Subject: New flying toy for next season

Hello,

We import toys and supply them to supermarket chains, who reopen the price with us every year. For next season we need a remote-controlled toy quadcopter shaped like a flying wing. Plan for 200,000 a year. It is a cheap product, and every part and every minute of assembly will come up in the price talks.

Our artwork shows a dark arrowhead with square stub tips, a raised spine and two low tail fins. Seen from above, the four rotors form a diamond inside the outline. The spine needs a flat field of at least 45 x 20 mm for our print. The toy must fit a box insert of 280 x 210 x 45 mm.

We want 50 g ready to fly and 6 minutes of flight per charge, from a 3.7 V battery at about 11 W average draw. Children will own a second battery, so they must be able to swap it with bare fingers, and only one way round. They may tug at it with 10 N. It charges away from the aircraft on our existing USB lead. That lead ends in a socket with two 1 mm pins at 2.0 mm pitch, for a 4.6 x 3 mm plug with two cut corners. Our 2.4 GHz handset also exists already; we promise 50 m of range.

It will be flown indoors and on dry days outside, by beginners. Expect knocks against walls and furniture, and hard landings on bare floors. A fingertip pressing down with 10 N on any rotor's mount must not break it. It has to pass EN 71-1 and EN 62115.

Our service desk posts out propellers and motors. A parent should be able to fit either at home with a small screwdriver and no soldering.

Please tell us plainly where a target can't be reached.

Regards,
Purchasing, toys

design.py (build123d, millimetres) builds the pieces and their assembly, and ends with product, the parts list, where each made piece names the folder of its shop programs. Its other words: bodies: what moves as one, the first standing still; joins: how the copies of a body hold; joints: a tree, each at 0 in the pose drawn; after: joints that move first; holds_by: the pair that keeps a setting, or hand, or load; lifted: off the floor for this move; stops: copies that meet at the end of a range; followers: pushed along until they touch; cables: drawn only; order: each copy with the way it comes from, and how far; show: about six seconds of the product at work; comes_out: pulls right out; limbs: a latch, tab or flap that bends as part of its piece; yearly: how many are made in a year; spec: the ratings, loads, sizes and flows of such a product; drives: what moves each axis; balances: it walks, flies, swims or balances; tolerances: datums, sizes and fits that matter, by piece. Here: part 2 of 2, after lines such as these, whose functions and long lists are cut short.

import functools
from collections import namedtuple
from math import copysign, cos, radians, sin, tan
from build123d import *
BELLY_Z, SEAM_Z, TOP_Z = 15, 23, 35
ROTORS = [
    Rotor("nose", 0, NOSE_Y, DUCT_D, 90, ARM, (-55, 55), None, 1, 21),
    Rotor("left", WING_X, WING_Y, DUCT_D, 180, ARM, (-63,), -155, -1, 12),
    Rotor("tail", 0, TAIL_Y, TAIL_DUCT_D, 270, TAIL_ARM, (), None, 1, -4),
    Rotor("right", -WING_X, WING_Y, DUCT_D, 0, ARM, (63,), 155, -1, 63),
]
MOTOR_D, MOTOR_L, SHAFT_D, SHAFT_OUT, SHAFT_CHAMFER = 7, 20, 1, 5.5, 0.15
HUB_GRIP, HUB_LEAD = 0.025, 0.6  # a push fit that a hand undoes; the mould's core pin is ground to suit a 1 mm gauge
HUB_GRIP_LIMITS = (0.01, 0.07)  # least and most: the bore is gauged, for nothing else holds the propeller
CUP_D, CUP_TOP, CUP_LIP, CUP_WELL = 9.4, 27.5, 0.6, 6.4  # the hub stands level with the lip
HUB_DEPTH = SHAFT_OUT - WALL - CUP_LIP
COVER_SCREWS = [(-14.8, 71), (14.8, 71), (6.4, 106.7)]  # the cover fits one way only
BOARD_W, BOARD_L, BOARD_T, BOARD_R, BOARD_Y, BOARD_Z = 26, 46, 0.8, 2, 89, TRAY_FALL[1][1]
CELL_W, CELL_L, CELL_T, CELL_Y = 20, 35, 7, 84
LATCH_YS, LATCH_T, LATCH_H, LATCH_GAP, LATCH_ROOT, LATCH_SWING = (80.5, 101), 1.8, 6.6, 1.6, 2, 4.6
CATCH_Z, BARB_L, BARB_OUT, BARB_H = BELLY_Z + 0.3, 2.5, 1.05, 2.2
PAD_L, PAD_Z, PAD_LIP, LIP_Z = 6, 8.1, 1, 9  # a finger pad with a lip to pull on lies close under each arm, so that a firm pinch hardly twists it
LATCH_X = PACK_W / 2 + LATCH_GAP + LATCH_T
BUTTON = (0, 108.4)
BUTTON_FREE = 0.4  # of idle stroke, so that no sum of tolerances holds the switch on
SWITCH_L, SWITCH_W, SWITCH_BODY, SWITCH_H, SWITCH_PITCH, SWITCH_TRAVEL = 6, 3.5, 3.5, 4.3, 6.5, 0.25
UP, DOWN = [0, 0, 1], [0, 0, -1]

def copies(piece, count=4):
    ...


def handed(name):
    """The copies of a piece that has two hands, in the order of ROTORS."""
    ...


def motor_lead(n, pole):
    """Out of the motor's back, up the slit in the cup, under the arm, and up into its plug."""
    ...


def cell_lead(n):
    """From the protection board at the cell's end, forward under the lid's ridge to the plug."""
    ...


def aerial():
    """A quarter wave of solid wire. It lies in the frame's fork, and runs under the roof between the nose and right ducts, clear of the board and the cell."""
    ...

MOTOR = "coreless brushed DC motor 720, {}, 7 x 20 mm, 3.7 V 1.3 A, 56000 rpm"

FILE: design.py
MOTORS = {"CCW": MOTOR.format("anticlockwise with white on plus"), "CW": MOTOR.format("clockwise with red on plus")}
SWITCH = "tactile push switch 6 x 3.5 x 4.3, 50 mA"
CANS, SHAFTS, PROPELLERS = handed("{} motor can"), handed("{} motor rotor"), handed("Propeller {}")
BLACK = "#1b1b1d plastic"
SPIN = lambda turns: {f"{r.name} rotor": 360 * r.hand * n for r, n in zip(ROTORS, turns)}

product = {
    "name": "Flying-wing toy quadcopter",
    "yearly": 200000,
    "pieces": {
        "Upper wing": {"folder": "upper_wing", "material": "foam", "finish": "#2a2a2b foam"},
        "Lower wing": {"folder": "lower_wing", "material": "foam", "finish": "#2a2a2b foam"},
        "Spine panel": {"folder": "spine_panel", "material": "PET", "finish": "#333b40 plastic"},
        "Frame": {"folder": "frame", "material": "ABS", "finish": BLACK},
        "Propeller CCW": {"folder": "propeller_ccw", "material": "PP", "finish": "#404042 plastic"},
        "Propeller CW": {"folder": "propeller_cw", "material": "PP", "finish": "#404042 plastic"},
        "Flight board": {"folder": "flight_board", "material": "FR4", "finish": "black"},
        "Barometer pad": {"folder": "barometer_pad", "material": "foam", "finish": "grey foam"},
        "Belly cover": {"folder": "belly_cover", "material": "PP", "finish": BLACK},
        "Power button": {"folder": "power_button", "material": "ABS", "finish": BLACK},
        "Battery case": {"folder": "battery_case", "material": "PA6", "finish": BLACK},
        "Battery lid": {"folder": "battery_lid", "material": "PA6", "finish": BLACK},
        **{f"{hand} motor can": {"bought": motor, "material": "steel", "finish": "steel", "grams": 2.9} for hand, motor in MOTORS.items()},
        **{f"{hand} motor rotor": {"bought": motor, "material": "copper", "finish": "copper", "grams": 0.5} for hand, motor in MOTORS.items()},
        "Motor socket": {"bought": "board socket Molex PicoBlade 53047-0210, 2 pins at 1.25 mm, keyed, 2 A", "material": "PA6", "finish": "white plastic", "grams": 0.05},
        "Motor plug": {"bought": "wire plug Molex PicoBlade 51021-0200, 2 contacts at 1.25 mm, keyed, 2 A on 28 AWG", "material": "PA6", "finish": "white plastic", "grams": 0.04},
        # The cell's length includes its folded protection board, which reads the thermistor itself.
        "Cell": {"bought": "lithium-polymer pouch cell 35 x 20 x 7, 3.7 V 0.38 Ah 25C, with protection board and thermistor", "material": "lithium polymer", "finish": "aluminium", "grams": 9},
        "Battery plug": {"bought": "battery plug, polarised, 2 sockets of 1 mm at 2.0 mm, 9 A", "material": "PA6", "finish": "white plastic", "grams": 0.25},
        "Battery socket": {"bought": "board socket, polarised, 2 solid pins of 1 mm at 2.0 mm, 9 A", "material": "PA6", "finish": "white plastic", "grams": 0.2},
        "Power switch": {"bought": SWITCH, "material": "PA6", "finish": "white plastic", "grams": 0.13},
        "Switch plunger": {"bought": SWITCH, "material": "PA6", "finish": "black plastic", "grams": 0.01},
        "Board screw": {"bought": "TAPPING 1.4x5"},
        "Cover screw": {"bought": "TAPPING 1.4x5"},
    },
    "bodies": {
        "airframe": ["Frame-1"],
        **{f"{r.name} propeller": [shaft, propeller] for r, shaft, propeller in zip(ROTORS, SHAFTS, PROPELLERS)},
        "battery": ["Battery case-1", "Battery lid-1", "Cell-1", "Battery plug-1"],
        "button": ["Power button-1"],
        "plunger": ["Switch plunger-1"],
    },
    # "glue" is a slow-setting adhesive on the primed wings, the panel's own adhesive, double-sided tape under the cell, epoxy that pots the plug's tails in the lid's ridge,
    # and two dabs at the edges of the barometer's pad, clear of the sensor's hole. The lid is welded by ultrasound; its shear joint is drawn as melted
    "joins": [
        ["Upper wing-1", "Lower wing-1", "glue"], ["Frame-1", "Upper wing-1", "glue"], ["Frame-1", "Lower wing-1", "glue"], ["Spine panel-1", "Upper wing-1", "glue"],
        *[[can, "Frame-1", "press"] for can in CANS],
        *[[propeller, shaft, "press"] for propeller, shaft in zip(PROPELLERS, SHAFTS)],
        *[[socket, "Flight board-1", "solder"] for socket in [*copies("Motor socket"), "Battery socket-1", "Power switch-1"]],
        *[[plug, socket, "press"] for plug, socket in zip(copies("Motor plug"), copies("Motor socket"))],
        ["Barometer pad-1", "Flight board-1", "glue"],
        ["Cell-1", "Battery case-1", "glue"], ["Battery plug-1", "Battery lid-1", "glue"], ["Battery lid-1", "Battery case-1", "weld"],
    ],
    "joints": [
        *[{"name": f"{r.name} rotor", "type": "hinge", "on": "airframe", "moves": f"{r.name} propeller", "at": [r.x, r.y, CUP_TOP], "axis": UP} for r in ROTORS],
        {"name": "battery", "type": "slide", "on": "airframe", "moves": "battery", "at": [0, CELL_Y, BELLY_Z], "axis": DOWN, "range": [0, 18], "comes_out": True, "lifted": True,
         "after": {"left latch": LATCH_SWING, "right latch": LATCH_SWING}, "holds_by": ["Battery case-1", "Belly cover-1"]},
        {"name": "button", "type": "slide", "on": "airframe", "moves": "button", "at": [*BUTTON, BELLY_Z], "axis": UP, "range": [0, BUTTON_FREE + SWITCH_TRAVEL]},
        {"name": "switch", "type": "slide", "on": "airframe", "moves": "plunger", "at": [*BUTTON, BOARD_Z - SWITCH_BODY], "axis": UP, "range": [0, SWITCH_TRAVEL]},
    ],
    "followers": [{"joint": "switch", "between": ["Switch plunger-1", "Power button-1"], "toward": -1}],
    "stops": [{"joint": "battery", "at": 0, "between": ["Battery case-1", "Belly cover-1"]}, {"joint": "button", "at": 0, "between": ["Power button-1", "Belly cover-1"]},
              {"joint": "switch", "at": SWITCH_TRAVEL, "between": ["Switch plunger-1", "Power switch-1"]}],
    "limbs": [{"name": f"{name} latch", "of": "Battery case-1", "at": [side * (LATCH_X - LATCH_T / 2), LATCH_YS[1] - LATCH_ROOT, CATCH_Z], "axis": [0, 0, -side], "range": [0, LATCH_SWING],
               "box": [[min(side * x for x in (LATCH_X - LATCH_T - 0.3, LATCH_X + 1.5)), LATCH_YS[0] - 0.5, PAD_Z - 0.5],
                       [max(side * x for x in (LATCH_X - LATCH_T - 0.3, LATCH_X + 1.5)), LATCH_YS[1] - LATCH_ROOT - 0.7, CATCH_Z + BARB_H + 0.5]]}
              for name, side in (("left", 1), ("right", -1))],
    # The motor has 0.42 ohm and 0.63 mN m an ampere, and idles at 0.1 A; rated torque and speed are those at 1.3 A. The propeller takes 0.9 mN m for 20 g at 32,000 rpm.
    # A hover takes 14.4 g, 0.65 mN m and 1.1 A a motor, at two thirds duty; the centre of mass lies 3 aft of the rotors', so the tail's takes 0.72 mN m and 1.25 A.
    # Full throttle on a cell of 3.9 V and 0.1 ohm gives the peak: 1.85 A and 24 g each, 1.7 times the weight, or 1.5 times in trim.
    "drives": [{"joint": f"{r.name} rotor", "by": [can, shaft], "rated": 0.00075, "peak": 0.0011, "speed": 287000} for r, can, shaft in zip(ROTORS, CANS, SHAFTS)],
    "balances": True,
    # Rails: VBAT, 3.7 V, 3 A in a hover and 7.5 A at most, from the cell by 24 AWG leads, the plug, socket J1, fuse F1 and shunt R23;
    # +3V0, 30 mA from regulator U5, which the power switch starts and the controller holds on. The switch carries only that signal.
    # Motors (nose, left, tail, right): VBAT and the low-side MOSFETs Q1 to Q4, by sockets J3 to J6 and a pair of 28 AWG leads under each arm. Pin 1 is plus on all four.
    # The controller reads the shunt through amplifier U6 and holds the sum to 7.5 A. A blocked rotor draws 6.5 A by itself: Q1 to Q4 are cut within 50 ms.
    # Lamps D1 to D4 are side-looking LEDs on the tips of the board's fingers: VBAT through a resistor each and MOSFET Q5, 7 mA each. The last cable is the aerial, whose end is free.
    # Motion sensor U3 and barometer U4 are on the controller's I2C bus, radio U2 on its SPI bus. The stop key is on the handset; it cuts Q1 to Q4.
    # The battery is charged outside the aircraft. The USB charging lead and the handset are units of their own.
    "cables": [*[motor_lead(n, pole) for n in range(len(ROTORS)) for pole in (0, 1)], cell_lead(0), cell_lead(1), aerial()],
    # The drives are plugged in and tested on the open frame, before the wing closes round it. A motor's back is held while its propeller is pressed on.
    "order": [
        {"put": ["Frame-1"]},
        {"group": "electronics", "steps": [{"put": ["Flight board-1"]}, {"put": [*copies("Motor socket"), "Battery socket-1"], "from": DOWN, "travel": 5},
                                           {"put": ["Power switch-1", "Switch plunger-1"], "from": DOWN, "travel": 5}, {"put": ["Barometer pad-1"], "from": UP, "travel": 8}]},
        {"put": ["@electronics"], "from": UP, "travel": 15},
        {"put": copies("Board screw"), "from": UP, "travel": 10},
        *[{"put": [can, shaft], "from": DOWN, "travel": 32} for can, shaft in zip(CANS, SHAFTS)],
        {"put": copies("Motor plug"), "from": DOWN, "travel": 15},
        {"put": ["Upper wing-1"], "from": UP, "travel": 25},
        {"put": ["Lower wing-1"], "from": DOWN, "travel": 28},
        {"group": "belly", "steps": [{"put": ["Belly cover-1"]}, {"put": ["Power button-1"], "from": UP, "travel": 12}]},
        {"put": ["@belly"], "from": DOWN, "travel": 25},
        {"put": copies("Cover screw", len(COVER_SCREWS)), "from": DOWN, "travel": 10},
        {"put": ["Spine panel-1"], "from": UP, "travel": 8},
        {"put": PROPELLERS, "from": UP, "travel": 15},
        {"group": "top", "steps": [{"put": ["Battery lid-1"]}, {"put": ["Battery plug-1"], "from": DOWN, "travel": 10}]},
        {"group": "pack", "steps": [{"put": ["Battery case-1"]}, {"put": ["Cell-1"], "from": UP, "travel": 10}, {"put": ["@top"], "from": UP, "travel": 8}]},
        {"put": ["@pack"], "from": DOWN, "travel": 28},
    ],
    "show": [
        {"move": {"button": BUTTON_FREE + SWITCH_TRAVEL}, "seconds": 0.3}, {"move": {"button": 0}, "seconds": 0.3}, {"light": True, "seconds": 0.4},
        {"move": SPIN((3, 3, 3, 3)), "seconds": 1.5, "steady": True},
        {"move": SPIN((5, 6, 7, 6)), "seconds": 1.2, "steady": True},
        {"move": SPIN((8, 10, 10, 8)), "seconds": 1.2, "steady": True},
        {"move": SPIN((12, 12, 14, 10)), "seconds": 1.2, "steady": True},
    ],
    "tolerances": {f"Propeller {hand}": {"features": [{"at": [0, 0, HUB_DEPTH / 2], "d": SHAFT_D - HUB_GRIP, "size": sorted(round(HUB_GRIP - grip, 3) for grip in HUB_GRIP_LIMITS)}]} for hand in MOTORS},
    "spec": {"grams": 50,
             "size": [250, 189, 38], "volts": 3.7, "watts": 11, "run_hours": 0.1, "use": "toy"},
}
